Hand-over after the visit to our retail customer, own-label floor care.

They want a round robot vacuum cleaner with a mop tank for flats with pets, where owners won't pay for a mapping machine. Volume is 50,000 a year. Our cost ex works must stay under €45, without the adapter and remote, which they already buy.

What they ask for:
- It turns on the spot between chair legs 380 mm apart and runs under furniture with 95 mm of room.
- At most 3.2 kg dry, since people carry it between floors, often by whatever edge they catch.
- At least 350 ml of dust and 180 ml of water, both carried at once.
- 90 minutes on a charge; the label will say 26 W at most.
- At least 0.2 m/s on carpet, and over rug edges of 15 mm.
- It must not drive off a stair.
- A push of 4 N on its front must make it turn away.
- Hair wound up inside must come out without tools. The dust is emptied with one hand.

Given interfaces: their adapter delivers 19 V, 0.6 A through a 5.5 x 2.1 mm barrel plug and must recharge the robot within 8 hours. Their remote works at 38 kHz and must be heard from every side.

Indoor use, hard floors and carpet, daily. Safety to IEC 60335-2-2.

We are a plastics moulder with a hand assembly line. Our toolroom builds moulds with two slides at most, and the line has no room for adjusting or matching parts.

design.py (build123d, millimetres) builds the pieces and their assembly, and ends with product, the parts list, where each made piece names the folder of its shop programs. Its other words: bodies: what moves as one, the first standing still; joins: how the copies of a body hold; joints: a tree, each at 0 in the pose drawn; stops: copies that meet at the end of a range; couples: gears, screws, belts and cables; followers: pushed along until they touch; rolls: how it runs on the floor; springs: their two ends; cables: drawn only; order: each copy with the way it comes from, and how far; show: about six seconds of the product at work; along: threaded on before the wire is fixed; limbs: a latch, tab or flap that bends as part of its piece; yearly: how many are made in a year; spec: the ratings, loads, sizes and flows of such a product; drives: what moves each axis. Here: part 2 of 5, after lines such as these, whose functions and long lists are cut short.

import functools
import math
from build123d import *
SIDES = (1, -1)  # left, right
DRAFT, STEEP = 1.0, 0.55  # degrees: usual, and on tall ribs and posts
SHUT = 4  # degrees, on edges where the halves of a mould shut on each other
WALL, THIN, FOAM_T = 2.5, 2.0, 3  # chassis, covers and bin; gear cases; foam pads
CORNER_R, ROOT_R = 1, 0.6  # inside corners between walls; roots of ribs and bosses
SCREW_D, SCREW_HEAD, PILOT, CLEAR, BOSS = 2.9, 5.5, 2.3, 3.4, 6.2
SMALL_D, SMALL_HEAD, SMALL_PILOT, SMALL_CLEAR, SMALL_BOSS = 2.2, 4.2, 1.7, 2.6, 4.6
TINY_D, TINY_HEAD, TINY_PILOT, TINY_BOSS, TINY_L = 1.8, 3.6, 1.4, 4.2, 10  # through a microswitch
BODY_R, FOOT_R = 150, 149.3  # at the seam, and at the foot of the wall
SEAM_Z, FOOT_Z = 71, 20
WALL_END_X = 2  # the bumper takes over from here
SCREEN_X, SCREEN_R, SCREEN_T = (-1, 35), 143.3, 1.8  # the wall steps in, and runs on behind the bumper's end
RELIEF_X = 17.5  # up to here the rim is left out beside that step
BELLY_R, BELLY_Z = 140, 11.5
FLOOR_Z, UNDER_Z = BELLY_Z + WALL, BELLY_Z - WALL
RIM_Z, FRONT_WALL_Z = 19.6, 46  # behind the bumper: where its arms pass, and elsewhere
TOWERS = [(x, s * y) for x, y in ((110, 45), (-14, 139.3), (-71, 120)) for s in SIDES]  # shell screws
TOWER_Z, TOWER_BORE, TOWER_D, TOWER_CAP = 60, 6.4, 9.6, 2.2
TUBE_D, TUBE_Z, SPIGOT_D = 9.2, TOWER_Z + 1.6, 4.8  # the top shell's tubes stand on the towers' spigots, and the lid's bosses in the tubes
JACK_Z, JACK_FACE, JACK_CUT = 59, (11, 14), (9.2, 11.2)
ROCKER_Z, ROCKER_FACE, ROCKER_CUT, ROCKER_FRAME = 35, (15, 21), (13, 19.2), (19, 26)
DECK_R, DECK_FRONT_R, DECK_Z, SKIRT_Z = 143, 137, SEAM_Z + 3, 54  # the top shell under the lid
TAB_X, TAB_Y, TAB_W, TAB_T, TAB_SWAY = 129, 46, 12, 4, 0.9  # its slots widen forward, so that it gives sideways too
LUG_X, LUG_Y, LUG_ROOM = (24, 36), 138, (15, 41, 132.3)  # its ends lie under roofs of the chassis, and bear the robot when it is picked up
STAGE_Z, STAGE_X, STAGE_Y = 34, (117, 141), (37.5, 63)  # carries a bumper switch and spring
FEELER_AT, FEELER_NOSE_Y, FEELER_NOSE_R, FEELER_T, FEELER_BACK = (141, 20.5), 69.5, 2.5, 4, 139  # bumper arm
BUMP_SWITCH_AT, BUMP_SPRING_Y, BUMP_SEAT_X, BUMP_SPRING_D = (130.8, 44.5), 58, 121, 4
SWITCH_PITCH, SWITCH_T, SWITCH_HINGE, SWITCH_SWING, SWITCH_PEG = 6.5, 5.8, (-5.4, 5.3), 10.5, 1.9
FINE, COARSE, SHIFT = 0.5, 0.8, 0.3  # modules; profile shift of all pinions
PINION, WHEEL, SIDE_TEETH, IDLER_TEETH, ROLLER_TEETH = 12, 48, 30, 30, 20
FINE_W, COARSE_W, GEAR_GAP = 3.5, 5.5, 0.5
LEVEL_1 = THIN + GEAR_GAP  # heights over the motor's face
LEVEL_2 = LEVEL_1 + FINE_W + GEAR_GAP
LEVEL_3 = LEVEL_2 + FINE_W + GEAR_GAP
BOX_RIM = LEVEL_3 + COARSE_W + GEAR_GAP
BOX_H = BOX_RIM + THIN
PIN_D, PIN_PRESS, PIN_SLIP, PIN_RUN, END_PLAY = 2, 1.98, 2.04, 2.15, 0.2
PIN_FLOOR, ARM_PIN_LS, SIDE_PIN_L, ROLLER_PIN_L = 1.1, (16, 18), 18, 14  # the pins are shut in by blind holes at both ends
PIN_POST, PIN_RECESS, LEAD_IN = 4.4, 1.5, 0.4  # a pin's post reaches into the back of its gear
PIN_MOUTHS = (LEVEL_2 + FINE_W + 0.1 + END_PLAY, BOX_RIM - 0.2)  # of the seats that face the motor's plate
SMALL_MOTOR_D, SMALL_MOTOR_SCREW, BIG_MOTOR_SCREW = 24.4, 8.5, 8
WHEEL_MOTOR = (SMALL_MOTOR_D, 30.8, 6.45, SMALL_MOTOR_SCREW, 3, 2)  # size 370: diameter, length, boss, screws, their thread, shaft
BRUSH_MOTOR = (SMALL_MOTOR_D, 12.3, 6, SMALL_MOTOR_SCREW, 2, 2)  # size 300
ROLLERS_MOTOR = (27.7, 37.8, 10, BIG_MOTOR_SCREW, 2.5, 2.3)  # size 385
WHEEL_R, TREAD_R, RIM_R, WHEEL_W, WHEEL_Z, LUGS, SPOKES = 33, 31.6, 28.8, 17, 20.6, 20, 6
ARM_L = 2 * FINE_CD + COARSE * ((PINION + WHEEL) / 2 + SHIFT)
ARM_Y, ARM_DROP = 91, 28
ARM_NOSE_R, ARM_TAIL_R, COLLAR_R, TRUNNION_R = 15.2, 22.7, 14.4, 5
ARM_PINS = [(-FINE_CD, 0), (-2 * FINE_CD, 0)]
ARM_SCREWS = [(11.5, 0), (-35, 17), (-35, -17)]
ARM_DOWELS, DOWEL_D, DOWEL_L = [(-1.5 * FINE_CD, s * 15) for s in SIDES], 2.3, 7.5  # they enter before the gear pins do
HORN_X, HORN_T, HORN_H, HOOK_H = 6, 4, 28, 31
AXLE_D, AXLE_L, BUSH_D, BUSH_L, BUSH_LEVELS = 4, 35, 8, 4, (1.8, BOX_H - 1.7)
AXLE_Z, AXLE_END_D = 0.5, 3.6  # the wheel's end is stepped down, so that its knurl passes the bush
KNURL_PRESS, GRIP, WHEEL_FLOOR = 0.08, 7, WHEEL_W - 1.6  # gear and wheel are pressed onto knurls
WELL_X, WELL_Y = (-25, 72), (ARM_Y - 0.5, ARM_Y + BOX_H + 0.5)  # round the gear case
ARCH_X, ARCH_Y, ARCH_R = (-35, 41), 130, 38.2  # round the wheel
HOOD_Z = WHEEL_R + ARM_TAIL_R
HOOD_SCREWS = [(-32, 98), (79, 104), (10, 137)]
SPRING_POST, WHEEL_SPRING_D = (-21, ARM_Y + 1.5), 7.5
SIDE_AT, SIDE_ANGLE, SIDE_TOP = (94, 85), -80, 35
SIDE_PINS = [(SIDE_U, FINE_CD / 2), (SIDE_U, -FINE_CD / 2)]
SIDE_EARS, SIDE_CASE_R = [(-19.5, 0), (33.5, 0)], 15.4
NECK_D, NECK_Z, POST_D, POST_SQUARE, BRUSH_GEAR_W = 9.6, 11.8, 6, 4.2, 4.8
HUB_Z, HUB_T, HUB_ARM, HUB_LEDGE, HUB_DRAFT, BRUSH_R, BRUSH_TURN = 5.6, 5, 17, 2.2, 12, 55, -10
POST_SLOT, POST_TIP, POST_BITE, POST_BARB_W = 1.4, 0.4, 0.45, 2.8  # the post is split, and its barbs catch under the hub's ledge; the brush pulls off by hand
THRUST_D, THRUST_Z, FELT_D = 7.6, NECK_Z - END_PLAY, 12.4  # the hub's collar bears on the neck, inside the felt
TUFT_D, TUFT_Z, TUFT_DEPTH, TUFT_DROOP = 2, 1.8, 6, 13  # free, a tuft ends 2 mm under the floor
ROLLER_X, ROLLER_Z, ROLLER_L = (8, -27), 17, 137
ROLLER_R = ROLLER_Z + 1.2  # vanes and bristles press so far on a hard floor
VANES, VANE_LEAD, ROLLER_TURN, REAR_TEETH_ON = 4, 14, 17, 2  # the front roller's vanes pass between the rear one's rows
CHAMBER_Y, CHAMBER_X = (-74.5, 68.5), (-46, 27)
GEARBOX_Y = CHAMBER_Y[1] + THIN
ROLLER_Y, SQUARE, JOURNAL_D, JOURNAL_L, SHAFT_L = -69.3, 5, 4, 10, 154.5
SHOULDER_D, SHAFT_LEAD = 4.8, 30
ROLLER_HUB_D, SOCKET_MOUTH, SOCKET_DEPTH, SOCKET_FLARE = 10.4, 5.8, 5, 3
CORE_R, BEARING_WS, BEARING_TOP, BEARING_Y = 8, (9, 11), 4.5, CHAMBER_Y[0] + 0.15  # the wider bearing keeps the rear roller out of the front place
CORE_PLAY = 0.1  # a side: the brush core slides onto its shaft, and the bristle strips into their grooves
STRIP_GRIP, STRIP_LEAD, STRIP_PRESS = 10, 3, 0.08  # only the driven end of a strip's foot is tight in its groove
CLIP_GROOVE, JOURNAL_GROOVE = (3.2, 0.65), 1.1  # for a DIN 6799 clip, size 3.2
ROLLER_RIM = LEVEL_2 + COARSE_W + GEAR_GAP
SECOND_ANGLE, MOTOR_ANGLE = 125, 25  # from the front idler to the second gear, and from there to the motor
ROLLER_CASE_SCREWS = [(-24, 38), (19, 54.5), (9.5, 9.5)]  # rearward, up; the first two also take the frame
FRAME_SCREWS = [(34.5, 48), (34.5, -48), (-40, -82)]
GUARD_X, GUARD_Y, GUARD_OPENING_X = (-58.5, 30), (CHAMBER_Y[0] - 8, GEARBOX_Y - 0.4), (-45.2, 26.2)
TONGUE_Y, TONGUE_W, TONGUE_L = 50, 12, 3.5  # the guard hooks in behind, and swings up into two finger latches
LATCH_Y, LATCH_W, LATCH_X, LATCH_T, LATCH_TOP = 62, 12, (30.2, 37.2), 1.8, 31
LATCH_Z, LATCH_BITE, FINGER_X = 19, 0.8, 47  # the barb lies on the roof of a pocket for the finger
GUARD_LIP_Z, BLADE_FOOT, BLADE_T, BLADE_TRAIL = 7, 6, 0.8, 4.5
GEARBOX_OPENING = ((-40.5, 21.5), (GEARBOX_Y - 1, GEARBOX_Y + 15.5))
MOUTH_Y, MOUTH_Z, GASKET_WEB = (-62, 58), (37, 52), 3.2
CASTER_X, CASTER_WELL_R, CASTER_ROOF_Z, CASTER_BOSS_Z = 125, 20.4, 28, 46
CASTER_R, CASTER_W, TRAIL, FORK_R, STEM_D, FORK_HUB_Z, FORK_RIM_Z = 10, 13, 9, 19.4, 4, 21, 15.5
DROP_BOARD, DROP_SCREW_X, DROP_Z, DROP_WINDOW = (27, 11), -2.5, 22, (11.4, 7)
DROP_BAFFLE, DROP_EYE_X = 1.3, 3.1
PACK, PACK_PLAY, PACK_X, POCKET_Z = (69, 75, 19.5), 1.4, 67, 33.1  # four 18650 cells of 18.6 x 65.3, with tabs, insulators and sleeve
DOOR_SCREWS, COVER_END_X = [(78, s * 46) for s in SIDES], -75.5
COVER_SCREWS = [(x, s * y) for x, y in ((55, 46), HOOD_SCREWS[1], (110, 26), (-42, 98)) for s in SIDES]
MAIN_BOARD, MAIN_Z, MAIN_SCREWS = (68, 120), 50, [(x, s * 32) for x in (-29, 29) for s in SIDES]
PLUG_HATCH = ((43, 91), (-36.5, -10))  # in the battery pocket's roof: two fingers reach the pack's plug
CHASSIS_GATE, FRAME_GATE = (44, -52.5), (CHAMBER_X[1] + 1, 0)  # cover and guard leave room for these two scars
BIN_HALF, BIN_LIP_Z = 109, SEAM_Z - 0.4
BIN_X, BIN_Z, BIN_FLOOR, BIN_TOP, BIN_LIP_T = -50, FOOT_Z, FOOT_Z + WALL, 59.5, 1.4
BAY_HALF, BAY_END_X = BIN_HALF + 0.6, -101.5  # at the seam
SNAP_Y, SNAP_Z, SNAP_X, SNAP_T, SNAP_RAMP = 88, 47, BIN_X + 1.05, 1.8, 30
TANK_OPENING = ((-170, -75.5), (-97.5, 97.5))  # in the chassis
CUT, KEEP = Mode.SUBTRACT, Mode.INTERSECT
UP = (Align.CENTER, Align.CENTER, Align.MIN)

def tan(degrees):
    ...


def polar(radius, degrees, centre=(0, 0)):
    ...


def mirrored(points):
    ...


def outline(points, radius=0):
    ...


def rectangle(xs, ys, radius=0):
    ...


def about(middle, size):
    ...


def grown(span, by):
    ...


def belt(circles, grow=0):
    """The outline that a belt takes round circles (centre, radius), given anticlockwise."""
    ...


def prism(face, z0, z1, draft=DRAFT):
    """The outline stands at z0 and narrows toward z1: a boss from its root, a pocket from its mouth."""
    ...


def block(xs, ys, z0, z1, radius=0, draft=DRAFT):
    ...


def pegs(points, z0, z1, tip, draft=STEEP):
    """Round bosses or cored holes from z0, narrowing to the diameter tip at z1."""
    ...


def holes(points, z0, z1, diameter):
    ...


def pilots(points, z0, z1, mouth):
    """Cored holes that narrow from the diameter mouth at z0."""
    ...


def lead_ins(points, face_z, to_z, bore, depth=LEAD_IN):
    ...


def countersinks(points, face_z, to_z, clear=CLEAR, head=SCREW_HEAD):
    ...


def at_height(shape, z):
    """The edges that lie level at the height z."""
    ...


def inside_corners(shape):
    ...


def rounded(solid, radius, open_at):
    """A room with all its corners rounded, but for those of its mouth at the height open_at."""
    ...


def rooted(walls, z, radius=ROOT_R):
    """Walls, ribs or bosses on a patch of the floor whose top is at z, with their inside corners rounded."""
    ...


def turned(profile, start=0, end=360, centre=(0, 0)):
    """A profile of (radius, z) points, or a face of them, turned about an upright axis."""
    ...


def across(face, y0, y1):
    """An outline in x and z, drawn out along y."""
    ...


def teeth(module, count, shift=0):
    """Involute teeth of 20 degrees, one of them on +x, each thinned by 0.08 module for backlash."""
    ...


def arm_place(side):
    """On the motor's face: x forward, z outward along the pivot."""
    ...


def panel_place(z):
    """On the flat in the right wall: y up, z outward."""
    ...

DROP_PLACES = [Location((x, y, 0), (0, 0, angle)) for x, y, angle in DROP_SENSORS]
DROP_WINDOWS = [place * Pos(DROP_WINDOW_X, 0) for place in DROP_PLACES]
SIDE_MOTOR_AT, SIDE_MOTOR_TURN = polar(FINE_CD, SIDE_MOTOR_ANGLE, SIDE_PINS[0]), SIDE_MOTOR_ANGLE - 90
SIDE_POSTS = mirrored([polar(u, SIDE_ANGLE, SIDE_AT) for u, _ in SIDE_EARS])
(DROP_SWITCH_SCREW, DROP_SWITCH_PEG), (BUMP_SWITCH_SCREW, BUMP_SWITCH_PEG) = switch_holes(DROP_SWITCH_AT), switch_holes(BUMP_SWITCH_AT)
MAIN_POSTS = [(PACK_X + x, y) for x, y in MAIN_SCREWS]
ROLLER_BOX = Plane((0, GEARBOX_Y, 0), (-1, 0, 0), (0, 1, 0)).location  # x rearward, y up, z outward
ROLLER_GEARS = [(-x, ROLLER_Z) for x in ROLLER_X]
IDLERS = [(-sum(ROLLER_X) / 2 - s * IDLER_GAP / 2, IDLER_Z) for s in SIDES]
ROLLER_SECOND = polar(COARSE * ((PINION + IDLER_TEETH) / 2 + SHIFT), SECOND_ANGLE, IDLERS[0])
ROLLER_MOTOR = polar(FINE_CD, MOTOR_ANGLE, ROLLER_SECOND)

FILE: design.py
# ---------------------------------------------------------------- chassis


def tub(inset=0, top=SEAM_Z, radius=0):
    """The round tub of the chassis, or the room that lies inset inside it."""
    lean = (BODY_R - FOOT_R) / (SEAM_Z - FOOT_Z)
    profile = outline([(0, BELLY_Z + inset), (BELLY_R - 0.4 * inset, BELLY_Z + inset), (FOOT_R - inset, FOOT_Z + 0.45 * inset), (FOOT_R - inset + lean * (top - FOOT_Z), top), (0, top)])
    return turned(profile.fillet_2d(radius, profile.vertices().sort_by(Axis.X)[2:4]) if radius else profile)


def battery_pocket(grow=0):
    return block(about(PACK_X, PACK[0] + PACK_PLAY + 2 * grow), about(0, PACK[1] + PACK_PLAY + 2 * grow), BELLY_Z - 1, POCKET_Z + grow, 1.5 + grow, STEEP)


def caster_well(grow=0):
    return pegs([(CASTER_X, 0)], BELLY_Z - 1, CASTER_ROOF_Z + grow, 2 * (CASTER_WELL_R - 0.2 + grow))[0]


def stage(side, grow=0):
    (x0, x1), (y0, y1) = grown(STAGE_X, grow - THIN), grown(STAGE_Y, grow - THIN)
    corners = [(x0, y0), (x1, y0), (x1, y0 + 8 + grow), (x1 - 7.5, y1), (x0, y1)]
    return prism(outline([(x, side * y) for x, y in corners], 1.5 + grow / 2), BELLY_Z - 1, STAGE_Z - THIN + grow, STEEP)


def lug_room(side, grow=0):
    rear, front, inner = LUG_ROOM
    return block((rear - grow, front - 2 * grow), (side * (inner - grow), side * 160), BELLY_Z - 1, FOOT_Z + TAB_T + 0.4 + grow, draft=SHUT)


def finger_pocket(side, grow=0):
    return block((LATCH_X[1] - 0.3, FINGER_X + grow), about(side * LATCH_Y, LATCH_W + 2.5 + 2 * grow), BELLY_Z - 1, LATCH_Z - THIN + grow, draft=SHUT)


def towers(grow=0):
    share = grow / THIN
    return pegs(TOWERS, BELLY_Z - 1, TOWER_Z - TOWER_CAP * (1 - share), TOWER_BORE + share * (TOWER_D - TOWER_BORE))


def pockets(grow=0):
    """The rooms that open downward, with grow of wall round them."""
    return [battery_pocket(grow), caster_well(grow), *(room(s, grow) for room in (stage, lug_room, finger_pocket) for s in SIDES), *towers(grow)]


def tab_slots():
    return [block((TAB_X + 5, 160), about(s * TAB_Y, TAB_W + 2.9), BELLY_Z - 1, FOOT_Z + TAB_T + 0.4, draft=SHUT) for s in SIDES]


def tank_opening():
    return block(*TANK_OPENING, BIN_Z, BELLY_Z - 1, 8, SHUT)


def well_plan(side, grow=0, radius=0):
    (x0, x1), (y0, y1), (a0, a1) = grown(WELL_X, grow), grown(WELL_Y, grow), grown(ARCH_X, grow)
    step, out = WELL_Y[1] - 0.5 - grow, ARCH_Y + grow
    return outline([(x, side * y) for x, y in ((x0, y0), (x1, y0), (x1, y1), (a1, y1), (a1, out), (a0, out), (a0, step), (x0, step))], radius)


def pivot_seats(side):
    """Half of each lies in the chassis and half in the hood."""
    with BuildPart() as seats:
        with Locations(arm_place(side)):
            add(holes([(0, 0)], -5, 1, 2 * COLLAR_R + 0.4) + holes([(0, 0)], BOX_H - 1, BOX_H + 5, 2 * TRUNNION_R + 0.3))
    return seats.solids()


def panel_cuts(reach=6):
    """The flat and the cut-outs for jack and rocker."""
    cuts = []
    for z, face, cut in ((JACK_Z, JACK_FACE, JACK_CUT), (ROCKER_Z, ROCKER_FACE, ROCKER_CUT)):
        cuts.append(panel_place(z) * block(about(0, face[0] + 0.6), about(0, face[1] + 0.6), 0, reach, 1, 0))
        cuts.append(panel_place(z) * block(about(0, cut[0]), about(0, cut[1]), -3, 0, draft=0))
    return cuts


def front_openings(top=SEAM_Z + 1):
    """The wall is low behind the bumper, and lower still where its arms pass and behind its ends."""
    cuts = [block((WALL_END_X + 2, 220), (-220, 220), top, FRONT_WALL_Z, draft=STEEP)]
    lows = (((100, 220), (11.5, 77.5)), ((WALL_END_X + 2.5, 61.5), (126, 220)))
    return cuts + [block(xs, [s * y for y in ys], FRONT_WALL_Z, RIM_Z, draft=SHUT) for xs, ys in lows for s in SIDES]


def bay_opening(top=SEAM_Z + 1):
    return block((-220, BIN_X - 10), about(0, 2 * (BAY_HALF + (top - SEAM_Z) * tan(STEEP))), top, BIN_Z - 0.2, draft=STEEP)


def screen_round(out=0, draft=STEEP):
    """All that lies inside the screens, or up to out beyond their inner faces."""
    foot = SCREEN_R + out
    return turned([(0, BELLY_Z - 1), (foot, BELLY_Z - 1), (foot + (SEAM_Z - BELLY_Z + 2) * tan(draft), SEAM_Z + 1), (0, SEAM_Z + 1)], 180, 540)


def screen_span(side):
    return block(SCREEN_X, (side * 120, side * 160), BELLY_Z, SEAM_Z, draft=STEEP)


def wall_end_relief(side):
    """Formed from below like the wall's outside; its leaning front edge takes the parting line"""
    low, top = BELLY_Z - 1, SEAM_Z + 1
    face = outline([(WALL_END_X - 0.3, low), (RELIEF_X, low), (RELIEF_X - (top - low) * tan(SHUT + 1), top), (WALL_END_X + 0.3, top)])
    relief = (across(face, side * 140, side * 220) - screen_round(SCREEN_T)).solid()
    return relief.fillet(CORNER_R, [min(relief.edges(), key=lambda edge: (edge.center() - Vector(WALL_END_X, side * SCREEN_R, (low + top) / 2)).length)])


def bay_end_relief(side):
    """The same at the end of the bay's wall"""
    low = BELLY_Z - 1
    lean, slope = (SEAM_Z - low) * tan(SHUT), (SEAM_Z - low) * tan(STEEP)
    foot = rectangle((-220, BAY_END_X + lean), (side * (BAY_HALF - 1.5 - lean), side * (BAY_HALF + slope)))
    top = rectangle((-220, BAY_END_X), (side * (BAY_HALF - 1.5), side * BAY_HALF))
    return Solid.make_loft([(Pos(0, 0, low) * foot).outer_wire(), (Pos(0, 0, SEAM_Z) * top).outer_wire()], True)


FLOOR_OPENINGS = [GEARBOX_OPENING, *((about(x, 13), (GUARD_Y[0] + 2, CHAMBER_Y[0])) for x in ROLLER_X)]  # and for the guard's tongues and latches
FLOOR_OPENINGS += [((GUARD_X[0] - 0.2, GUARD_X[0] + TONGUE_L + 4), about(s * TONGUE_Y, TONGUE_W + 0.8)) for s in SIDES]
FLOOR_OPENINGS += [((CHAMBER_X[1], LATCH_X[1] + 1), about(s * LATCH_Y, LATCH_W + 1)) for s in SIDES]
FLOOR_RIBS = [((44, 76), about(52.5, 1.9)), ((40, 72), about(70, 1.9)), (about(44, 1.9), (38, 89)), (about(66, 1.9), (38, 89))]  # between battery and wheels
TOWER_RIB = (about(TOWERS[-2][0], 1.9), (110.5, TOWERS[-2][1]))  # ties a rear tower to the bay's wall
FLOOR_RIB_Z, TOWER_RIB_Z = 19, 46
FLOOR_POSTS = [(HOOD_SCREWS, WHEEL_R), (SIDE_POSTS[::2], SIDE_TOP - 2 * THIN), ([FEELER_AT], STAGE_Z)]  # on the left, and their height


def ribs(spans, top):
    return [block(*span, BELLY_Z, top, draft=STEEP) for span in spans]


def chassis_shell():
    """The tub, with all that runs into its wall: the screens, the bin's bay and the rear towers"""
    inside, bay = tub(WALL / 2), BAY_HALF - (SEAM_Z - BELLY_Z) * tan(STEEP)
    with BuildPart() as shell:
        add(tub())
        add(Pos(0, 0, -0.05) * tub(WALL, SEAM_Z + 1, 3 * CORNER_R), mode=CUT)  # to just under the floor's top
        add([(screen_span(s) - screen_round()) & inside for s in SIDES])
        fillet(inside_corners(shell.part).filter_by_position(Axis.X, -5, 30), CORNER_R)
        corners = [(-120, bay), (BIN_X + 5, bay), (BIN_X + 5, BIN_HALF + 2.8), (-92, BIN_HALF + 2.8), (-92, 125), (-120, 125)]
        add([prism(outline([(x, s * y) for x, y in corners], 1.2), BELLY_Z, SEAM_Z, STEEP) & inside for s in SIDES])
        add(bay_opening(), mode=CUT)
        fillet(inside_corners(shell.part).filter_by_position(Axis.X, -120, BIN_X + 6) - at_height(shell.part, BIN_Z - 0.2), 0.8)
        stop = block((BIN_X - 0.08, BIN_X + THIN + 0.1), (87, BIN_HALF + 1), BELLY_Z, SNAP_Z - 6, draft=STEEP)  # of the bin
        left = [part & inside for part in (stop, towers(THIN)[-2].fuse(*ribs([TOWER_RIB], TOWER_RIB_Z)))]
        add(left + [part.mirror(Plane.XZ) for part in left])
        fillet(inside_corners(shell.part).filter_by_position(Axis.X, -85, BIN_X + 6), ROOT_R)
        screens = screen_round(SCREEN_T + 1.3, -STEEP) & block((-5, SCREEN_X[1] + 3), (-160, 160), BELLY_Z, SEAM_Z + 1, draft=0)
        add([opening - screens for opening in front_openings()], mode=CUT)
        add(holes([(0, 0)], SEAM_Z - 0.2, SEAM_Z, 2 * DECK_R + 0.4), mode=CUT)  # the top shell stands on the towers alone
    return shell.part


def chassis_floor():
    """The floor with all that stands on it, alike on both sides"""
    with BuildPart() as floor:
        add(block((-160, 160), (-160, 160), BELLY_Z - 2, FLOOR_Z, draft=0))
        add([battery_pocket(THIN), caster_well(THIN), stage(1, THIN), prism(well_plan(1, THIN + 0.2, 2 * CORNER_R), BELLY_Z, WHEEL_R, STEEP), *ribs(FLOOR_RIBS, FLOOR_RIB_Z)])
        add(block((-112, BIN_X - 3), (98.5, 100.7), BELLY_Z, BIN_Z))  # the bin's rail
        add(pegs([(CASTER_X, 0)], CASTER_ROOF_Z + 1, CASTER_BOSS_Z, 8.6))
        fillet(inside_corners(floor.part), CORNER_R)
        add(towers(THIN)[:4:2] + ribs([(about(-23, 1.9), (131.5, 150))], WHEEL_R - 1))
        fillet(inside_corners(floor.part), ROOT_R)
        add([post for points, top in FLOOR_POSTS for post in pegs(points, BELLY_Z, top, BOSS)])
        fillet(inside_corners(floor.part), ROOT_R)
        add(pegs(DOOR_SCREWS[::2] + COVER_SCREWS[::2], BELLY_Z, BIN_Z - 0.6, BOSS, DRAFT) + pegs(MAIN_POSTS[::2], POCKET_Z + 1, MAIN_Z, BOSS))
        add([finger_pocket(1, THIN), lug_room(1, THIN), *ribs([((103, 108), about(8, 1.9))], CASTER_ROOF_Z)])
        add(block((BUMP_SEAT_X - THIN, BUMP_SEAT_X + 7), about(BUMP_SPRING_Y, BUMP_SPRING_D + 3.4), STAGE_Z, STAGE_Z + 5))
        add(pegs([polar(CASTER_WELL_R + THIN, 52, (CASTER_X, 0))], BELLY_Z, CASTER_ROOF_Z + THIN, 5))  # ties the bumper arm's post to the caster's well
        for place, window in zip(DROP_PLACES[::2], DROP_WINDOWS[::2]):
            add(window * block(about(0, DROP_WINDOW[0] + 3), about(0, DROP_WINDOW[1] + 3), BELLY_Z, DROP_Z, 1.5))
            add(place * pegs([(DROP_SCREW_X, 0)], BELLY_Z, DROP_Z, SMALL_BOSS + 0.6)[0])
        split(bisect_by=Plane.XZ, keep=Keep.BOTTOM)
        mirror(about=Plane.XZ)
        add(tub(WALL / 2), mode=KEEP)
    return floor.part


@functools.cache
def make_chassis():
    with BuildPart() as chassis:
        add(chassis_shell())
        add(panel_place(ROCKER_Z) * block(about(0, ROCKER_FRAME[0]), about(0, ROCKER_FRAME[1]), -1, 2, 1, 0))
        add(chassis_floor())
        rooms = [rounded(room, CORNER_R, BELLY_Z - 1) for room in (battery_pocket(), caster_well(), *(stage(s) for s in SIDES))] + towers() + tab_slots()
        for s in SIDES:
            rooms += [rounded(lug_room(s), ROOT_R, BELLY_Z - 1), finger_pocket(s), wall_end_relief(s), bay_end_relief(s)]
            rooms += [prism(well_plan(s, 0, CORNER_R), WHEEL_R, BELLY_Z - 1, STEEP), *pivot_seats(s)]
            rooms.append(block((BUMP_SEAT_X, BUMP_SEAT_X + 9), about(s * BUMP_SPRING_Y, BUMP_SPRING_D + 0.6), STAGE_Z + 5, STAGE_Z))
        add(rooms, mode=CUT)
        # the bumper switch's screw boss and peg, the towers' spigots, the bosses for the bumper's tabs
        bosses = [block(about(BUMP_SWITCH_AT[0], TINY_BOSS), (s * (STAGE_Y[0] + 1), s * (TAB_Y - 2)), STAGE_Z - 1, STAGE_Z - 5, draft=STEEP) for s in SIDES]
        bosses += holes(mirrored([BUMP_SWITCH_PEG]), STAGE_Z, STAGE_Z + 4.5, SWITCH_PEG) + pegs(TOWERS, TOWER_Z, TUBE_Z - 0.1, SPIGOT_D - 0.2, 4)
        add(bosses + pegs(mirrored([(TAB_X, TAB_Y)]), STAGE_Z - 1, FOOT_Z + TAB_T + 0.2, 7.4))
        # openings for the roller head, the tank and the sensors
        add(block(grown(CHAMBER_X, THIN + 0.5), grown(CHAMBER_Y, THIN + 1.2), BELLY_Z, FLOOR_Z + CORNER_R, draft=0), mode=CUT)
        openings = [block(*opening, BELLY_Z, FLOOR_Z, draft=0) for opening in FLOOR_OPENINGS] + [tank_opening(), block(*PLUG_HATCH, POCKET_Z, POCKET_Z + THIN, 2, 0)]
        openings += [place * block((s * DROP_BAFFLE / 2, s * DROP_WINDOW[0] / 2), about(0, DROP_WINDOW[1]), DROP_Z, BELLY_Z - 1, 0.5, STEEP) for place in DROP_WINDOWS for s in SIDES]
        add(openings + panel_cuts() + holes(mirrored([SIDE_AT]), BELLY_Z, FLOOR_Z, FELT_D + 1), mode=CUT)
        # screw holes
        drilled = [hole for points, top in FLOOR_POSTS for hole in pilots(mirrored(points), top, top - 12, PILOT)]
        drilled += pilots(DOOR_SCREWS + COVER_SCREWS, BELLY_Z, BIN_Z - 0.6, PILOT) + pilots(MAIN_POSTS, MAIN_Z, POCKET_Z + 4, PILOT)
        drilled += pegs(TOWERS, TOWER_Z - TOWER_CAP, TUBE_Z, CLEAR - 0.2) + pilots(mirrored([(TAB_X, TAB_Y)]), FOOT_Z + TAB_T + 0.2, STAGE_Z - 1.3, PILOT)
        drilled += pegs([(CASTER_X, 0)], CASTER_BOSS_Z, CASTER_ROOF_Z, STEM_D + 0.15) + countersinks(FRAME_SCREWS, BELLY_Z, FLOOR_Z)
        drilled += pilots(mirrored([BUMP_SWITCH_SCREW]), STAGE_Z, STAGE_Z - 5, TINY_PILOT)
        drilled += [place * pilots([(DROP_SCREW_X, 0)], DROP_Z, DROP_Z - 6, SMALL_PILOT)[0] for place in DROP_PLACES]
        add(drilled, mode=CUT)
    return chassis.part


def door_plan(grow=0):
    with BuildSketch() as plan:
        add(rectangle(about(PACK_X, PACK[0] + 4.2 + 2 * grow), about(0, PACK[1] + 6 + 2 * grow), 3 + grow))
        add(rectangle(about(DOOR_SCREWS[0][0], 12 + 2 * grow), about(0, 2 * DOOR_SCREWS[0][1] + 11 + 2 * grow), 5 + grow))
    return plan.face()


def guard_plan(grow=0):
    with BuildSketch() as plan:
        add(rectangle(grown(GUARD_X, grow), grown(GUARD_Y, grow), 3 + grow))
        add([rectangle((GUARD_X[1] - 1, LATCH_X[0] + LATCH_T), about(s * LATCH_Y, LATCH_W)) for s in SIDES])
    return plan.face()


def make_battery_door():
    with BuildPart() as door:
        extrude(Pos(0, 0, UNDER_Z) * door_plan(), WALL, (0, 0, 1))
        add(countersinks(DOOR_SCREWS, UNDER_Z, BELLY_Z), mode=CUT)
    return door.part


def make_bottom_cover():
    """Its rim runs on in the slope of the chassis' foot, so that the robot rides up an edge"""
    rim, slope = BELLY_R - 0.5, (FOOT_R - BELLY_R) / (FOOT_Z - BELLY_Z)
    with BuildPart() as cover:
        with BuildSketch(Plane.XY.offset(UNDER_Z)):
            Circle(rim + 1)
            add(rectangle((COVER_END_X, 200), (-200, 200)), mode=KEEP)
            add([door_plan(0.4), guard_plan(0.4), rectangle(*GEARBOX_OPENING), rectangle((20, PACK_X), about(0, PACK[1] + 6.8)), *(well_plan(s) for s in SIDES)], mode=CUT)
            add([rectangle((20, FINGER_X), about(s * LATCH_Y, LATCH_W + 2)) for s in SIDES] + [rectangle((PACK_X, CASTER_X), (-10, 10))], mode=CUT)
            with Locations((CASTER_X, 0)):
                Circle(CASTER_WELL_R + 0.2, mode=CUT)
            with Locations(*mirrored([SIDE_AT])):
                Circle(HUB_ARM + 1.8, mode=CUT)
            with Locations(*DROP_WINDOWS):
                RectangleRounded(DROP_WINDOW[0] + 1, DROP_WINDOW[1] + 1, 1.3, mode=CUT)
            with Locations(CHASSIS_GATE):
                Circle(4, mode=CUT)
            with Locations(*TOWERS):
                Circle(TOWER_BORE / 2 + 0.6, mode=CUT)
        extrude(amount=WALL)
        add(turned([(0, UNDER_Z), (BELLY_R - WALL * slope, UNDER_Z), (rim, BELLY_Z - 0.5 / slope), (rim, BELLY_Z), (0, BELLY_Z)], 180, 540), mode=KEEP)
        add(countersinks(COVER_SCREWS, UNDER_Z, BELLY_Z), mode=CUT)
    return cover.part


# ---------------------------------------------------------------- gears


def make_pinion(shaft=2):
    with BuildPart() as pinion:
        extrude(teeth(FINE, PINION, SHIFT), FINE_W + 0.2, (0, 0, 1))
        add(holes([(0, 0)], 0, 5, shaft - 0.06) + pegs([(0, 0)], 0, 0.3, shaft - 0.06, 45), mode=CUT)
    return pinion.part


def make_roller_pinion():
    return make_pinion(2.3)


def compound_gear(module, width):
    pinion = module * (PINION / 2 + 1 + SHIFT)
    with BuildPart() as gear:
        extrude(teeth(FINE, WHEEL), FINE_W, (0, 0, 1))
        extrude(teeth(module, PINION, SHIFT), FINE_W + GEAR_GAP + width + 0.1, (0, 0, 1))
        add(turned([(pinion + 0.7, 1.8), (9.6, 1.8), (9.8, FINE_W), (pinion + 0.5, FINE_W)]), mode=CUT)  # web
        add(holes([(0, 0)], 0, 12, PIN_RUN) + pegs([(0, 0)], 0, PIN_RECESS, PIN_POST + 0.5, 2) + lead_ins([(0, 0)], PIN_RECESS, 12, PIN_RUN, 0.25), mode=CUT)
    return gear.part


def make_first_gear():
    return compound_gear(FINE, FINE_W)


def make_second_gear():
    return compound_gear(COARSE, COARSE_W)


def webbed_gear(count, hub, width=COARSE_W):
    """A coarse wheel on z = 0, cored from above between hub and rim."""
    rim = COARSE * (count / 2 - 1.25) - 1.8
    with BuildPart() as gear:
        extrude(teeth(COARSE, count), width, (0, 0, 1))
        add(turned([(hub + 0.1, 2.2), (rim - 0.1, 2.2), (rim, width), (hub, width)]), mode=CUT)
    return gear.part


def make_axle_gear():
    with BuildPart() as gear:
        add(webbed_gear(WHEEL, 4.5))
        add(pegs([(0, 0)], COARSE_W, 10, 8.9))
        add(holes([(0, 0)], 0, GRIP, AXLE_D - KNURL_PRESS) + pegs([(0, 0)], 0, 0.4, AXLE_D - KNURL_PRESS, 45) + pegs([(0, 0)], 10, GRIP, AXLE_D + 0.2), mode=CUT)
    return gear.part


def make_idler():
    with BuildPart() as gear:
        add(webbed_gear(IDLER_TEETH, 3.2))
        add(holes([(0, 0)], 0, COARSE_W, PIN_RUN) + lead_ins([(0, 0)], 0, COARSE_W, PIN_RUN), mode=CUT)
    return gear.part


def make_roller_gear():
    """Its hub runs in the case, its stub in the cover. The square socket flares, so that a roller tilts out once the guard is off."""
    hub = LEVEL_2 + COARSE_W - 0.2
    with BuildPart() as gear:
        extrude(teeth(COARSE, ROLLER_TEETH), COARSE_W, (0, 0, 1))
        add(pegs([(0, 0)], COARSE_W, hub, ROLLER_HUB_D) + holes([(0, 0)], 0, -2.3, 4))
        add(block(about(0, SOCKET_MOUTH), about(0, SOCKET_MOUTH), hub, hub - SOCKET_DEPTH, draft=SOCKET_FLARE), mode=CUT)
        add(pegs([(0, 0)], hub, hub - 0.5, SQUARE + 1.2, 45) + pilots([(0, 0)], hub - SOCKET_DEPTH, 1.5, SQUARE) + holes([(0, 0)], -2.3, 1.5, 1.6), mode=CUT)
    return gear.part


def make_brush_gear():
    """With its journal and the split square post that the brush snaps onto; z runs down."""
    top = SIDE_TOP - LEVEL_3
    shoulder, end, ledge, face = top - THRUST_Z, top - HUB_Z - POST_TIP, top - HUB_Z - HUB_LEDGE, POST_SQUARE / 2
    barb = [(face - 0.5, ledge), (face, ledge), (face + POST_BITE, ledge + POST_BITE), (face, end - 0.1), (face - 0.5, end - 0.1)]  # ramped both ways
    with BuildPart() as gear:
        add(Pos(0, 0, COARSE_W) * Rot(180, 0, 0) * webbed_gear(SIDE_TEETH, 3.3, BRUSH_GEAR_W))
        add(pegs([(0, 0)], COARSE_W, shoulder, POST_D - 0.1))
        add(block(about(0, POST_SQUARE), about(0, POST_SQUARE), shoulder, end, 0.4, 0))
        add([across(outline([(s * x, z) for x, z in barb]), *about(0, POST_BARB_W)) for s in SIDES])
        add(block(about(0, POST_SLOT), (-4, 4), end, shoulder - 3, draft=STEEP), mode=CUT)
        add(pilots([(0, 0)], 0, shoulder - 5, 2.8), mode=CUT)
    return gear.part


# ---------------------------------------------------------------- wheel modules


def arm_plan(grow=0):
    return belt([((0, 0), ARM_NOSE_R), ((-ARM_L, 0), ARM_TAIL_R)], grow)


def pin_posts(points):
    """For the pins of a first and a second gear, on the motor's plate: the posts, and the lead-ins of their seats."""
    tops = [(at, level - END_PLAY + PIN_RECESS) for at, level in zip(points, (LEVEL_1, LEVEL_2))]
    return [pegs([at], THIN, top, PIN_POST)[0] for at, top in tops], [lead_ins([at], top, 0, PIN_SLIP)[0] for at, top in tops]


def motor_seat(at, turn, sizes):
    """The holes in a motor's plate: its boss and two screws."""
    boss, screw, thread = sizes[2:5]
    return holes([at], 0, THIN, boss + 0.15) + holes([polar(screw, turn + a, at) for a in (0, 180)], 0, THIN, thread + 0.3)


def bush_seat(level, through):
    """A press seat with a lead-in, and the axle's hole through its floor; the hub of gear or wheel shuts the bush in."""
    axle, mouth = [(-ARM_L, 0)], level + BUSH_L
    return holes(axle, level, mouth, BUSH_D - 0.06) + pegs(axle, mouth, mouth - 1.2, BUSH_D - 0.06, 15) + pegs(axle, level, through, 6, 2)

def make_arm_case_right():
    posts, mouths = pin_posts(ARM_PINS)
    with BuildPart() as case:
        add(rounded(prism(arm_plan(), 0, BOX_RIM, STEEP), CORNER_R, BOX_RIM))
        add(rounded(prism(arm_plan(-1.7), BOX_RIM, THIN, STEEP), CORNER_R, BOX_RIM), mode=CUT)
        add(pegs(ARM_SCREWS + ARM_DOWELS, THIN, BOX_RIM, SMALL_BOSS) + posts)
        add(rooted(pegs([(-ARM_L, 0)], THIN, BUSH_LEVELS[0] + BUSH_L, BUSH_D + 4), THIN, CORNER_R))
        # horn: stop, switch finger and spring hook
        add(block((HORN_X, HORN_X + HORN_T), (ARM_NOSE_R - 3, HORN_H), 0, BOX_RIM, draft=STEEP) - prism(arm_plan(-1), 0, BOX_RIM, 0))
        add(prism(outline([(HORN_X, ARM_NOSE_R - 2), (HORN_X + 7.5, 7), (HORN_X + 6, HOOK_H - 1.2), (HORN_X + HORN_T, HOOK_H - 1), (HORN_X + HORN_T, HOOK_H + 0.8),
                           (HORN_X + 6, HOOK_H + 1.4), (HORN_X + 6, HOOK_H + 3), (HORN_X, HOOK_H + 3)]), 0, 3, STEEP) - prism(arm_plan(-1), 0, BOX_RIM, 0))
        # the collar round the motor is the inner trunnion
        add(turned([(0, CORNER_R), (COLLAR_R + 0.04, CORNER_R), (COLLAR_R - 0.03, -5), (0, -5)]))
        add(rounded(pegs([(0, 0)], -5, 0, SMALL_MOTOR_D + 0.4, DRAFT)[0], CORNER_R, -5), mode=CUT)
        add(motor_seat((0, 0), 90, WHEEL_MOTOR), mode=CUT)
        add(holes(ARM_PINS, PIN_FLOOR, LEVEL_3, PIN_SLIP) + mouths, mode=CUT)
        add(pegs(ARM_DOWELS, BOX_RIM, BOX_RIM - DOWEL_L - 0.5, DOWEL_D + 0.06) + lead_ins(ARM_DOWELS, BOX_RIM, 0, DOWEL_D + 0.1), mode=CUT)
        add(bush_seat(BUSH_LEVELS[0], 0) + pilots(ARM_SCREWS, BOX_RIM, BOX_RIM - 9, SMALL_PILOT), mode=CUT)
    return case.part


def make_arm_case_left():
    with BuildPart() as case:
        add(make_arm_case_right())
        mirror(about=Plane.XZ, mode=Mode.REPLACE)
    return case.part


def make_arm_cover():
    with BuildPart() as cover:
        extrude(Pos(0, 0, BOX_RIM) * arm_plan(-0.15), THIN, (0, 0, 1))
        add(pegs(ARM_PINS[1:], BOX_H, 2 * PIN_FLOOR + ARM_PIN_LS[1], 5.5))
        add(pegs(ARM_DOWELS, BOX_RIM, BOX_RIM - DOWEL_L + 1, DOWEL_D) + pegs(ARM_DOWELS, BOX_RIM - DOWEL_L + 1, BOX_RIM - DOWEL_L, DOWEL_D - 2 * tan(25), 25))
        add(pegs([(-ARM_L, 0)], BOX_RIM - GEAR_GAP + END_PLAY, BUSH_LEVELS[1] + BUSH_L, BUSH_D + 4.4) + holes([(0, 0)], BOX_H, BOX_H + 3, 2 * TRUNNION_R))
        add(holes([(0, 0)], BOX_H, BOX_H + 3, 2 * TRUNNION_R - 4), mode=CUT)
        add(bush_seat(BUSH_LEVELS[1], LEVEL_3), mode=CUT)
        for at, mouth, length in zip(ARM_PINS, PIN_MOUTHS, ARM_PIN_LS):
            add(pegs([at], BOX_RIM, mouth, 5.5))
            add(pegs([at], mouth, PIN_FLOOR + length + END_PLAY, PIN_SLIP) + lead_ins([at], mouth, BOX_H, PIN_SLIP), mode=CUT)
        add(countersinks(ARM_SCREWS, BOX_H, BOX_RIM, SMALL_CLEAR, SMALL_HEAD), mode=CUT)
    return cover.part


AXLE_GEAR_END, AXLE_STEP = LEVEL_3 + COARSE_W - AXLE_Z, WHEEL_Z + WHEEL_FLOOR - GRIP - AXLE_Z
AXLE_KNURLS = [(AXLE_GEAR_END - GRIP, AXLE_GEAR_END), (AXLE_STEP + 0.5, AXLE_L - 0.5)]  # under gear and wheel; drawn plain


def axle_profile():
    r, end, point = AXLE_D / 2 - 0.015, AXLE_END_D / 2 - 0.015, 0.4
    return [(0, 0), (r - point, 0), (r, point), (r, AXLE_STEP - 0.2), (end, AXLE_STEP), (end, AXLE_L - point), (end - point, AXLE_L), (0, AXLE_L)]


def make_axle():
    with BuildPart() as axle:
        add(turned(axle_profile()))
    return axle.part


def wheel_outside():
    return pegs([(0, 0)], 0, WHEEL_W, 2 * RIM_R - 0.3)[0]


def make_wheel():
    """z runs outward from its inner face."""
    hub = BUSH_LEVELS[1] + BUSH_L + 0.5 - WHEEL_Z
    with BuildPart() as wheel:
        add(wheel_outside())
        add(pegs([(0, 0)], 0, WHEEL_W - THIN, 2 * (RIM_R - THIN) - 0.3), mode=CUT)
        add(pegs([(0, 0)], WHEEL_W - THIN, hub, 9))
        with PolarLocations(0, SPOKES):
            add(block((4, RIM_R - 1), (-0.75, 0.75), WHEEL_W - THIN, 4, draft=STEEP))
        fillet(inside_corners(wheel.part).filter_by_position(Axis.Z, WHEEL_W / 2, WHEEL_W), CORNER_R)
        step = WHEEL_FLOOR - GRIP
        add(holes([(0, 0)], step, WHEEL_FLOOR, AXLE_END_D - KNURL_PRESS) + pegs([(0, 0)], hub, step, AXLE_D + 0.02) + pegs([(0, 0)], hub, hub + 0.5, AXLE_D + 0.1, 45), mode=CUT)
    return wheel.part


def make_tyre():
    half = WHEEL_W / 2
    crown = lambda r: turned([(0, 0), (r - 0.1, 0), (r, half), (r - 0.1, WHEEL_W), (0, WHEEL_W)])
    with BuildPart() as tyre:
        add(crown(TREAD_R))
        for end, start in ((0.3, 0), (WHEEL_W - 0.3, 180 / LUGS)):  # two staggered rows of lugs
            with PolarLocations(0, LUGS, start):
                add(block((TREAD_R - 0.8, WHEEL_R + 0.5), (-3.1, 3.1), half, end, draft=STEEP))
        add(crown(WHEEL_R), mode=KEEP)
        add(wheel_outside(), mode=CUT)
    return tyre.part


def hood_body(inset=0):
    """The left hood as one solid, or the room that lies inset inside it."""
    wall, low = THIN - inset, WHEEL_R - bool(inset)
    box = block(grown(WELL_X, wall), grown(WELL_Y, wall), low, HOOD_Z + wall, draft=STEEP)
    sides = block((-60, 60), grown((WELL_Y[1] - 0.5, ARCH_Y), wall), low, 80, draft=STEEP)
    arch = Pos(sum(ARCH_X) / 2, 150, WHEEL_R - 2.5) * Rot(90, 0, 0) * Solid.make_cylinder(ARCH_R + wall, 60)
    return rounded(box, CORNER_R + wall / 2, low) + rounded(arch & sides, CORNER_R + wall / 2, low)


HORN_STOP = ARM_L + (HORN_X - (ARM_TAIL_R + THIN) * math.sin(math.radians(ARM_DROP))) / math.cos(math.radians(ARM_DROP))


def make_hood_left():
    top = HOOD_Z + THIN
    with BuildPart() as hood:
        add(hood_body())
        fillet(inside_corners(hood.part), CORNER_R)
        add(pegs(HOOD_SCREWS, WHEEL_R, WHEEL_R + WALL, 12.5))
        add(hood_body(THIN), mode=CUT)
        add(pivot_seats(1), mode=CUT)
        add(block((HORN_STOP, ARM_L + HORN_X + 8.5), (WELL_Y[0] + 0.3, WELL_Y[1] - 1.8), HOOD_Z - CORNER_R, top, draft=0), mode=CUT)
        add(pegs([SPRING_POST], top - 1, WHEEL_R + HOOK_H + 0.7, SMALL_BOSS))
        add(holes([DROP_SWITCH_PEG], top, top + 4.5, SWITCH_PEG) + pegs([DROP_SWITCH_SCREW], HOOD_Z, top - 5, TINY_BOSS))
        add(pilots([DROP_SWITCH_SCREW], top, top - 5, TINY_PILOT), mode=CUT)
        add(holes(HOOD_SCREWS, WHEEL_R, WHEEL_R + WALL, CLEAR) + pilots([SPRING_POST], WHEEL_R + HOOK_H + 0.7, top - 0.3, SMALL_PILOT), mode=CUT)
    return hood.part


def make_hood_right():
    with BuildPart() as hood:
        add(make_hood_left())
        mirror(about=Plane.XZ, mode=Mode.REPLACE)
    return hood.part


# ---------------------------------------------------------------- side brushes


def side_plan(grow=0):
    return belt([((0, 0), SIDE_CASE_R), (SIDE_PINS[1], SIDE_CASE_R - 0.3), (SIDE_PINS[0], SIDE_CASE_R - 0.3)], grow)


def side_ears(z0, z1):
    return block((SIDE_EARS[0][0] - 3.8, SIDE_EARS[1][0] + 3.8), (-3.8, 3.8), z0, z1, 3.7, 0)


def make_side_case():
    with BuildPart() as case:
        add([rounded(prism(side_plan(), THIN, BOX_H, STEEP), CORNER_R + 1.5, THIN), side_ears(THIN, 2 * THIN)])
        add(rounded(prism(side_plan(-1.8), THIN, BOX_RIM, STEEP), CORNER_R, THIN), mode=CUT)
        add([pegs([at], BOX_RIM, mouth, 5.5)[0] for at, mouth in zip(SIDE_PINS, PIN_MOUTHS)])
        add(pegs([(0, 0)], BOX_RIM - GEAR_GAP + END_PLAY, SIDE_TOP - NECK_Z, NECK_D) + pegs(SIDE_PINS, BOX_H, 2 * PIN_FLOOR + SIDE_PIN_L, 5.5))
        fillet(at_height(case.part, BOX_H).filter_by(GeomType.CIRCLE).filter_by(lambda edge: edge.radius < NECK_D), CORNER_R)
        add(pegs([(0, 0)], LEVEL_3 + COARSE_W, SIDE_TOP - NECK_Z, POST_D + 0.15), mode=CUT)
        add(holes(SIDE_PINS, LEVEL_2, PIN_FLOOR + SIDE_PIN_L, PIN_SLIP) + holes(SIDE_EARS, THIN, 2 * THIN, CLEAR), mode=CUT)
        add([lead_ins([at], mouth, BOX_H, PIN_SLIP)[0] for at, mouth in zip(SIDE_PINS, PIN_MOUTHS)], mode=CUT)
    return case.part


def make_side_cover():
    posts, mouths = pin_posts(SIDE_PINS)
    with BuildPart() as cover:
        add([prism(side_plan(), 0, THIN, 0), side_ears(0, THIN), *posts])
        rim = COARSE * (SIDE_TEETH / 2 - 1.25) - 0.9  # the middle of the brush gear's rim
        add(pegs([polar(rim, a) for a in (135, 270)], THIN, LEVEL_3 + COARSE_W - BRUSH_GEAR_W - END_PLAY, 3))  # keep that gear down while the brush is pushed on
        add(motor_seat(SIDE_MOTOR_AT, SIDE_MOTOR_TURN, BRUSH_MOTOR), mode=CUT)
        add(holes(SIDE_PINS, PIN_FLOOR - 0.2, LEVEL_3, PIN_D + 0.08) + mouths + holes(SIDE_EARS, 0, THIN, CLEAR), mode=CUT)
    return cover.part


TUFT_PLACE = Location((HUB_ARM, 0, TUFT_Z), (0, 90 + TUFT_DROOP, 0))  # at an arm's tip; z runs out along the tuft


def make_brush_hub(drilled=True):
    """It narrows downward, so that it slides over an edge."""
    tip = HUB_ARM + (HUB_T - TUFT_Z) * tan(HUB_DRAFT)
    with BuildPart() as hub:
        add(pegs([(0, 0)], HUB_T, 0, 11, HUB_DRAFT) + pegs([(0, 0)], HUB_T, THRUST_Z - HUB_Z, THRUST_D))
        with PolarLocations(0, 3):
            add(block((3, tip), (-3.1, 3.1), HUB_T, 0, 1.6, HUB_DRAFT))
            if drilled:
                with Locations(TUFT_PLACE):
                    Cylinder(TUFT_D / 2, 2 * TUFT_DEPTH, mode=CUT)
        add(block(about(0, POST_SQUARE + 0.15), about(0, POST_SQUARE + 0.15), THRUST_Z - HUB_Z, 0, 0.4, 0), mode=CUT)
        add(pegs([(0, 0)], 0, HUB_LEDGE, 6.6), mode=CUT)  # room for the post's barbs
    return hub.part


def make_tuft():
    """As the floor bends it, about the hub's axis."""
    with BuildPart() as tuft:
        with BuildSketch(Plane(TUFT_PLACE).offset(0.5)):
            Ellipse(TUFT_D / 2, TUFT_D / 2 + 0.001)
        for x, z, wide, high in ((HUB_ARM + 12, TUFT_Z - 2.7, 3.4, 2), (BRUSH_R, 0.7 - HUB_Z, 8, 1.4)):
            with BuildSketch(Plane((x, 0, z), (0, 0, -1), (1, 0, 0))):
                Ellipse(high / 2, wide / 2)
        loft()
        with Locations(TUFT_PLACE * Pos(0, 0, 0.5 - TUFT_DEPTH)):
            Cylinder(TUFT_D / 2 - 0.02, TUFT_DEPTH, align=UP)
    return tuft.part


def washer(outside, bore, thick):
    with BuildPart() as ring:
        with BuildSketch():
            Circle(outside / 2)
            Circle(bore / 2, mode=CUT)
        extrude(amount=thick)
    return ring.part


def make_felt_washer():
    return washer(FELT_D, THRUST_D + 0.2, NECK_Z - HUB_Z - HUB_T)


# ---------------------------------------------------------------- roller head


def chamber(grow=0):
    """The room of the two rollers and the duct to the bin, with grow of wall round it."""
    (x0, x1), r, low = grown(CHAMBER_X, grow), CHAMBER_X[1] - ROLLER_X[0] + grow, BELLY_Z - (grow < THIN)
    axis = (ROLLER_X[0], ROLLER_Z)
    lean = 0.45 * (1 - grow / THIN)
    with BuildSketch() as section:
        with BuildLine():
            ThreePointArc(polar(r, 1, axis), polar(r, 45, axis), polar(r, 84, axis))
            Polyline(polar(r, 84, axis), (-12 + 0.4 * grow, 38.2 + grow), (-30 + 0.4 * grow, 52.5 + grow), (x0 + lean, 54 + grow), (x0, low), (x1 + 0.1, low), polar(r, 1, axis))
        make_face()
    return across(section.face(), -90, 90) & block((-60, 60), (CHAMBER_Y[0] - grow, CHAMBER_Y[1] + 20 * (grow >= THIN) + grow), low, 60, draft=STEEP) & block((-60, 60), (-90, GEARBOX_Y), 0, 60, draft=0)


def frame_ear_holes():
    return [ROLLER_BOX * hole for hole in holes(ROLLER_CASE_SCREWS[:2], 0, -THIN - 0.5, SMALL_CLEAR)]


def mouth(x0, x1):
    return Solid.extrude(Plane.YZ.offset(x0) * rectangle(MOUTH_Y, MOUTH_Z, 3), (x1 - x0, 0, 0))


def frame_lugs():
    return [((CHAMBER_X[1], x + 4.5), about(y, 9)) if x > 0 else (about(x, 9), (y - 4.5, CHAMBER_Y[0])) for x, y in FRAME_SCREWS]


def roller_slots():
    """For the bearings, and for the shafts."""
    ends = [(x, CHAMBER_Y[0] - 1, wide + 0.35, BEARING_TOP + 0.1) for x, wide in zip(ROLLER_X, BEARING_WS)] + [(x, CHAMBER_Y[1] + 1, 8.2, 4.2) for x in ROLLER_X]
    return [block(about(x, wide), about(y, 4), BELLY_Z, ROLLER_Z + high, draft=STEEP) for x, y, wide, high in ends]


def slot_mouths():
    """The bearings' slots widen downward at the wall's outer face."""
    face = CHAMBER_Y[0] - THIN
    return [block(about(x, wide + 2.2), (face - 2, face + 1), BELLY_Z, ROLLER_Z + BEARING_TOP + 0.3, draft=SHUT) for x, wide in zip(ROLLER_X, BEARING_WS)]


def make_roller_frame():
    with BuildPart() as frame:
        add(chamber(THIN))
        add([block(*lug, FLOOR_Z, FLOOR_Z + THIN, 1) for lug in frame_lugs()] + pegs(FRAME_SCREWS, FLOOR_Z, FLOOR_Z + 8.5, BOSS))
        for x, z in ROLLER_CASE_SCREWS[:2]:  # ears for the gear case
            add(Pos(-x, 0) * Rot(0, 0, 90) * across(outline([(GEARBOX_Y - 2.3, 22), (GEARBOX_Y, 22), (GEARBOX_Y, z + 3), (GEARBOX_Y - 1.9, z + 3)]), -3.3, 3.3))
        add(rounded(chamber(), CORNER_R, BELLY_Z - 1), mode=CUT)
        add([mouth(CHAMBER_X[0] - 3, CHAMBER_X[0] + 1), *frame_ear_holes(), *roller_slots(), *slot_mouths()], mode=CUT)
        add(pilots(FRAME_SCREWS, FLOOR_Z, FLOOR_Z + 8.5, PILOT), mode=CUT)
    return frame.part


def roller_plan(grow=0):
    return belt([(ROLLER_GEARS[0], 11.4), (ROLLER_GEARS[1], 11.4), (IDLERS[1], 15.4), (ROLLER_CASE_SCREWS[1], 4), (ROLLER_MOTOR, 13), (ROLLER_SECOND, 15.1), (ROLLER_CASE_SCREWS[0], 4)], grow)


ROLLER_PINS = [ROLLER_SECOND, *IDLERS]
ROLLER_MOTOR_TURN = MOTOR_ANGLE + 90


def make_roller_case():
    posts, mouths = pin_posts([ROLLER_SECOND])
    with BuildPart() as case:
        add(prism(roller_plan(), 0, ROLLER_RIM, STEEP))
        add(rounded(prism(roller_plan(-1.7), ROLLER_RIM, THIN, STEEP), CORNER_R, ROLLER_RIM), mode=CUT)
        add(pegs(ROLLER_CASE_SCREWS, THIN, ROLLER_RIM, SMALL_BOSS + 0.4))
        add(posts + pegs(IDLERS, THIN, LEVEL_2 - END_PLAY, 5) + pegs(ROLLER_GEARS, THIN, LEVEL_2 - END_PLAY, ROLLER_HUB_D + 3.8))
        add(pegs(ROLLER_GEARS, LEVEL_2, 0, ROLLER_HUB_D + 0.35) + holes(ROLLER_PINS, PIN_FLOOR, LEVEL_2, PIN_SLIP) + mouths + lead_ins(IDLERS, LEVEL_2 - END_PLAY, 0, PIN_SLIP), mode=CUT)
        add([hole for z in (0, ROLLER_RIM) for hole in pilots(ROLLER_CASE_SCREWS, z, ROLLER_RIM / 2, SMALL_PILOT)], mode=CUT)
        add(motor_seat(ROLLER_MOTOR, ROLLER_MOTOR_TURN, ROLLERS_MOTOR), mode=CUT)
    return case.part


def make_roller_cover():
    top = ROLLER_RIM + THIN
    with BuildPart() as cover:
        add(prism(roller_plan(-0.1), ROLLER_RIM, top, 0))
        add(pegs(ROLLER_PINS, ROLLER_RIM, ROLLER_RIM - 0.2, 5.5) + pegs(ROLLER_GEARS, ROLLER_RIM, ROLLER_RIM - 0.3, 8) + pegs(ROLLER_PINS, top, 2 * PIN_FLOOR + ROLLER_PIN_L + 0.2, 5.5))
        add(holes(ROLLER_PINS, LEVEL_2, PIN_FLOOR + ROLLER_PIN_L + 0.2, PIN_D + 0.08) + holes(ROLLER_GEARS, LEVEL_2, top, 4.2), mode=CUT)
        add(lead_ins(ROLLER_PINS, ROLLER_RIM - 0.2, top, PIN_D + 0.08) + lead_ins(ROLLER_GEARS, ROLLER_RIM - 0.3, top, 4.2), mode=CUT)
        add(countersinks(ROLLER_CASE_SCREWS, top, ROLLER_RIM, SMALL_CLEAR, SMALL_HEAD), mode=CUT)
    return cover.part


def clip_groove(start):
    d, wide = CLIP_GROOVE
    return turned([(d / 2, start), (d, start), (d, start + wide), (d / 2, start + wide)])


def make_roller_shaft():
    """Square bar; z = 0 is the end of its journal. The corners taper behind the shoulder, and lead the roller on."""
    r, corner = JOURNAL_D / 2, SQUARE / math.sqrt(2) + 0.1
    with BuildPart() as shaft:
        Box(SQUARE, SQUARE, SHAFT_L, align=UP)
        add(turned([(0, 0), (r - 0.4, 0), (r, 0.4), (r, JOURNAL_L), (SHOULDER_D / 2, JOURNAL_L), (corner, JOURNAL_L + (corner - SHOULDER_D / 2) / tan(SHAFT_LEAD)), (corner, SHAFT_L), (0, SHAFT_L)]), mode=KEEP)
        add(clip_groove(JOURNAL_GROOVE), mode=CUT)
    return shaft.part


def make_beater():
    with BuildPart() as beater:
        with BuildSketch():
            Circle(7)
            with PolarLocations(0, VANES, VANE_LEAD):  # the vanes are swept back, so that their tips trail on the floor
                add(outline([(4, 1.2), (11, 1), (ROLLER_R - 0.1, -1.6), (ROLLER_R - 0.7, -2.8), (10.6, -0.9), (4, -1.2)]))
            Rectangle(SQUARE - 0.08, SQUARE - 0.08, mode=CUT)
        extrude(amount=ROLLER_L)
    return beater.part


def dovetail(reach, play=0):
    """A bristle strip's foot out to the radius reach, or its groove."""
    root, half = CORE_R - 3.3, 2.1 + play
    neck = half - (reach - root) * tan(14)
    return outline([(root, -half), (reach, -neck), (reach, neck), (root, half)])


def make_brush_core():
    with BuildPart() as core:
        with BuildSketch():
            Circle(CORE_R)
            with PolarLocations(0, VANES):
                add(dovetail(CORE_R + 0.5, CORE_PLAY), mode=CUT)
            Rectangle(SQUARE + 2 * CORE_PLAY, SQUARE + 2 * CORE_PLAY, mode=CUT)
        extrude(amount=ROLLER_L)
    return core.part


def make_bristle_strip():
    tufts, foot, grip = 20, dovetail(CORE_R - 0.1), dovetail(CORE_R - 0.1, CORE_PLAY + STRIP_PRESS / 2)
    with BuildPart() as strip:
        extrude(foot, ROLLER_L, (0, 0, 1))
        loft([Pos(0, 0, ROLLER_L - STRIP_GRIP - STRIP_LEAD) * foot, Pos(0, 0, ROLLER_L - STRIP_GRIP) * grip, Pos(0, 0, ROLLER_L) * grip], ruled=True)
        with Locations(*[Plane((CORE_R - 0.1, 0, (k + 0.5) * ROLLER_L / tufts), z_dir=(1, 0, 0)) for k in range(tufts)]):
            Cone(1.2, 2, ROLLER_R - CORE_R, align=UP)
    return strip.part


def roller_bearing(wide):
    """A clip keeps it on its journal; y is up, z toward the roller."""
    low = BELLY_Z + 0.1 - ROLLER_Z
    with BuildPart() as bearing:
        add(block(about(0, wide), (low, BEARING_TOP), 0, -3, 0.6, 0))
        add(block(about(0, wide + 5), (low, BEARING_TOP + 2.5), 0, 1.6, 2, 0))
        add(pegs([(0, 0)], 1.6, ROLLER_Y - BEARING_Y - 0.4, 8.4))
        add(holes([(0, 0)], -3, 5, JOURNAL_D + 0.2), mode=CUT)
    return bearing.part


def make_front_bearing():
    return roller_bearing(BEARING_WS[0])


def make_rear_bearing():
    return roller_bearing(BEARING_WS[1])


def guard_notch():
    return block(about(FRAME_GATE[0], 7), about(FRAME_GATE[1], 4.5), BELLY_Z, BELLY_Z - 0.6, draft=5)


def latch_span(side):
    """A latch narrows toward its bend."""
    return block((0, 50), about(side * LATCH_Y, LATCH_W), UNDER_Z, LATCH_TOP, draft=SHUT - 1)


def latch_cores():
    """Between the legs of each latch, and under its barb."""
    (x0, x1), top = grown(LATCH_X, -LATCH_T), LATCH_TOP - LATCH_T
    gap = outline([(x0, UNDER_Z), (x1, UNDER_Z), (x1 - 0.15, LATCH_Z), (x1 - 1.5, top - 0.5), (x1 - 2, top), (x0 + 0.7, top), (x0 + 0.25, top - 0.5)])
    legs = block((LATCH_X[1] - 0.2, 200), (-200, 200), UNDER_Z, LATCH_Z + 0.1, draft=STEEP)
    blades = [block((LATCH_X[0], LATCH_X[1] + 3), about(s * LATCH_Y, LATCH_W - 2.6), UNDER_Z, LATCH_Z + 0.1, draft=SHUT - 1) & legs for s in SIDES]
    return [across(gap, *about(s * LATCH_Y, LATCH_W + 1)) for s in SIDES], blades


def make_guard():
    (x0, x1), (rear, front), barb = LATCH_X, GUARD_X, LATCH_X[1] + 0.3 + LATCH_BITE
    sides = (CHAMBER_Y[0] + 1.6, CHAMBER_Y[1] - 0.3)
    tongue = outline([(rear, BELLY_Z), (rear + 2.6, BELLY_Z), (rear + 2.3, FLOOR_Z + 2.3), (rear - TONGUE_L + 0.1, FLOOR_Z + 2.3), (rear - TONGUE_L, FLOOR_Z + 0.6), (rear - 1, FLOOR_Z + 0.1), (rear - 0.05, FLOOR_Z + 0.1)])
    latch = outline([(x0, BELLY_Z), (x0 + 1, BELLY_Z), (x0 + 1, UNDER_Z), (x1, UNDER_Z), (x1 - 0.1, LATCH_Z), (x1 - 1.5, LATCH_TOP - 1.2), (x1 - 2.7, LATCH_TOP), (x0 + 1.4, LATCH_TOP), (x0 + 0.25, LATCH_TOP - 1.2)])
    hook = outline([(x1 - 1, LATCH_Z + 0.1), (barb, LATCH_Z + 0.1), (barb, LATCH_Z + 0.7), (x1 - 1, LATCH_Z + 5)])
    gaps, blades = latch_cores()
    with BuildPart() as guard:
        extrude(Pos(0, 0, UNDER_Z) * guard_plan(), WALL, (0, 0, 1))
        add(across(outline([(GUARD_OPENING_X[1] - 1, UNDER_Z), (GUARD_OPENING_X[1] - 1, GUARD_LIP_Z), (GUARD_OPENING_X[1] + 0.8, GUARD_LIP_Z), (front, UNDER_Z)]), *grown(sides, -0.1)))  # ramped lip ahead of the rollers
        for s in SIDES:
            add(across(tongue, *about(s * TONGUE_Y, TONGUE_W)) & block((-70, 0), about(s * TONGUE_Y, TONGUE_W), BELLY_Z, FOOT_Z, draft=SHUT))
            add(across(latch, *about(s * LATCH_Y, LATCH_W)) & latch_span(s))
            add(across(hook, *about(s * LATCH_Y, LATCH_W - 4)))
        add([block(GUARD_OPENING_X, sides, GUARD_LIP_Z, BELLY_Z), guard_notch(), *gaps, *blades], mode=CUT)
    return guard.part
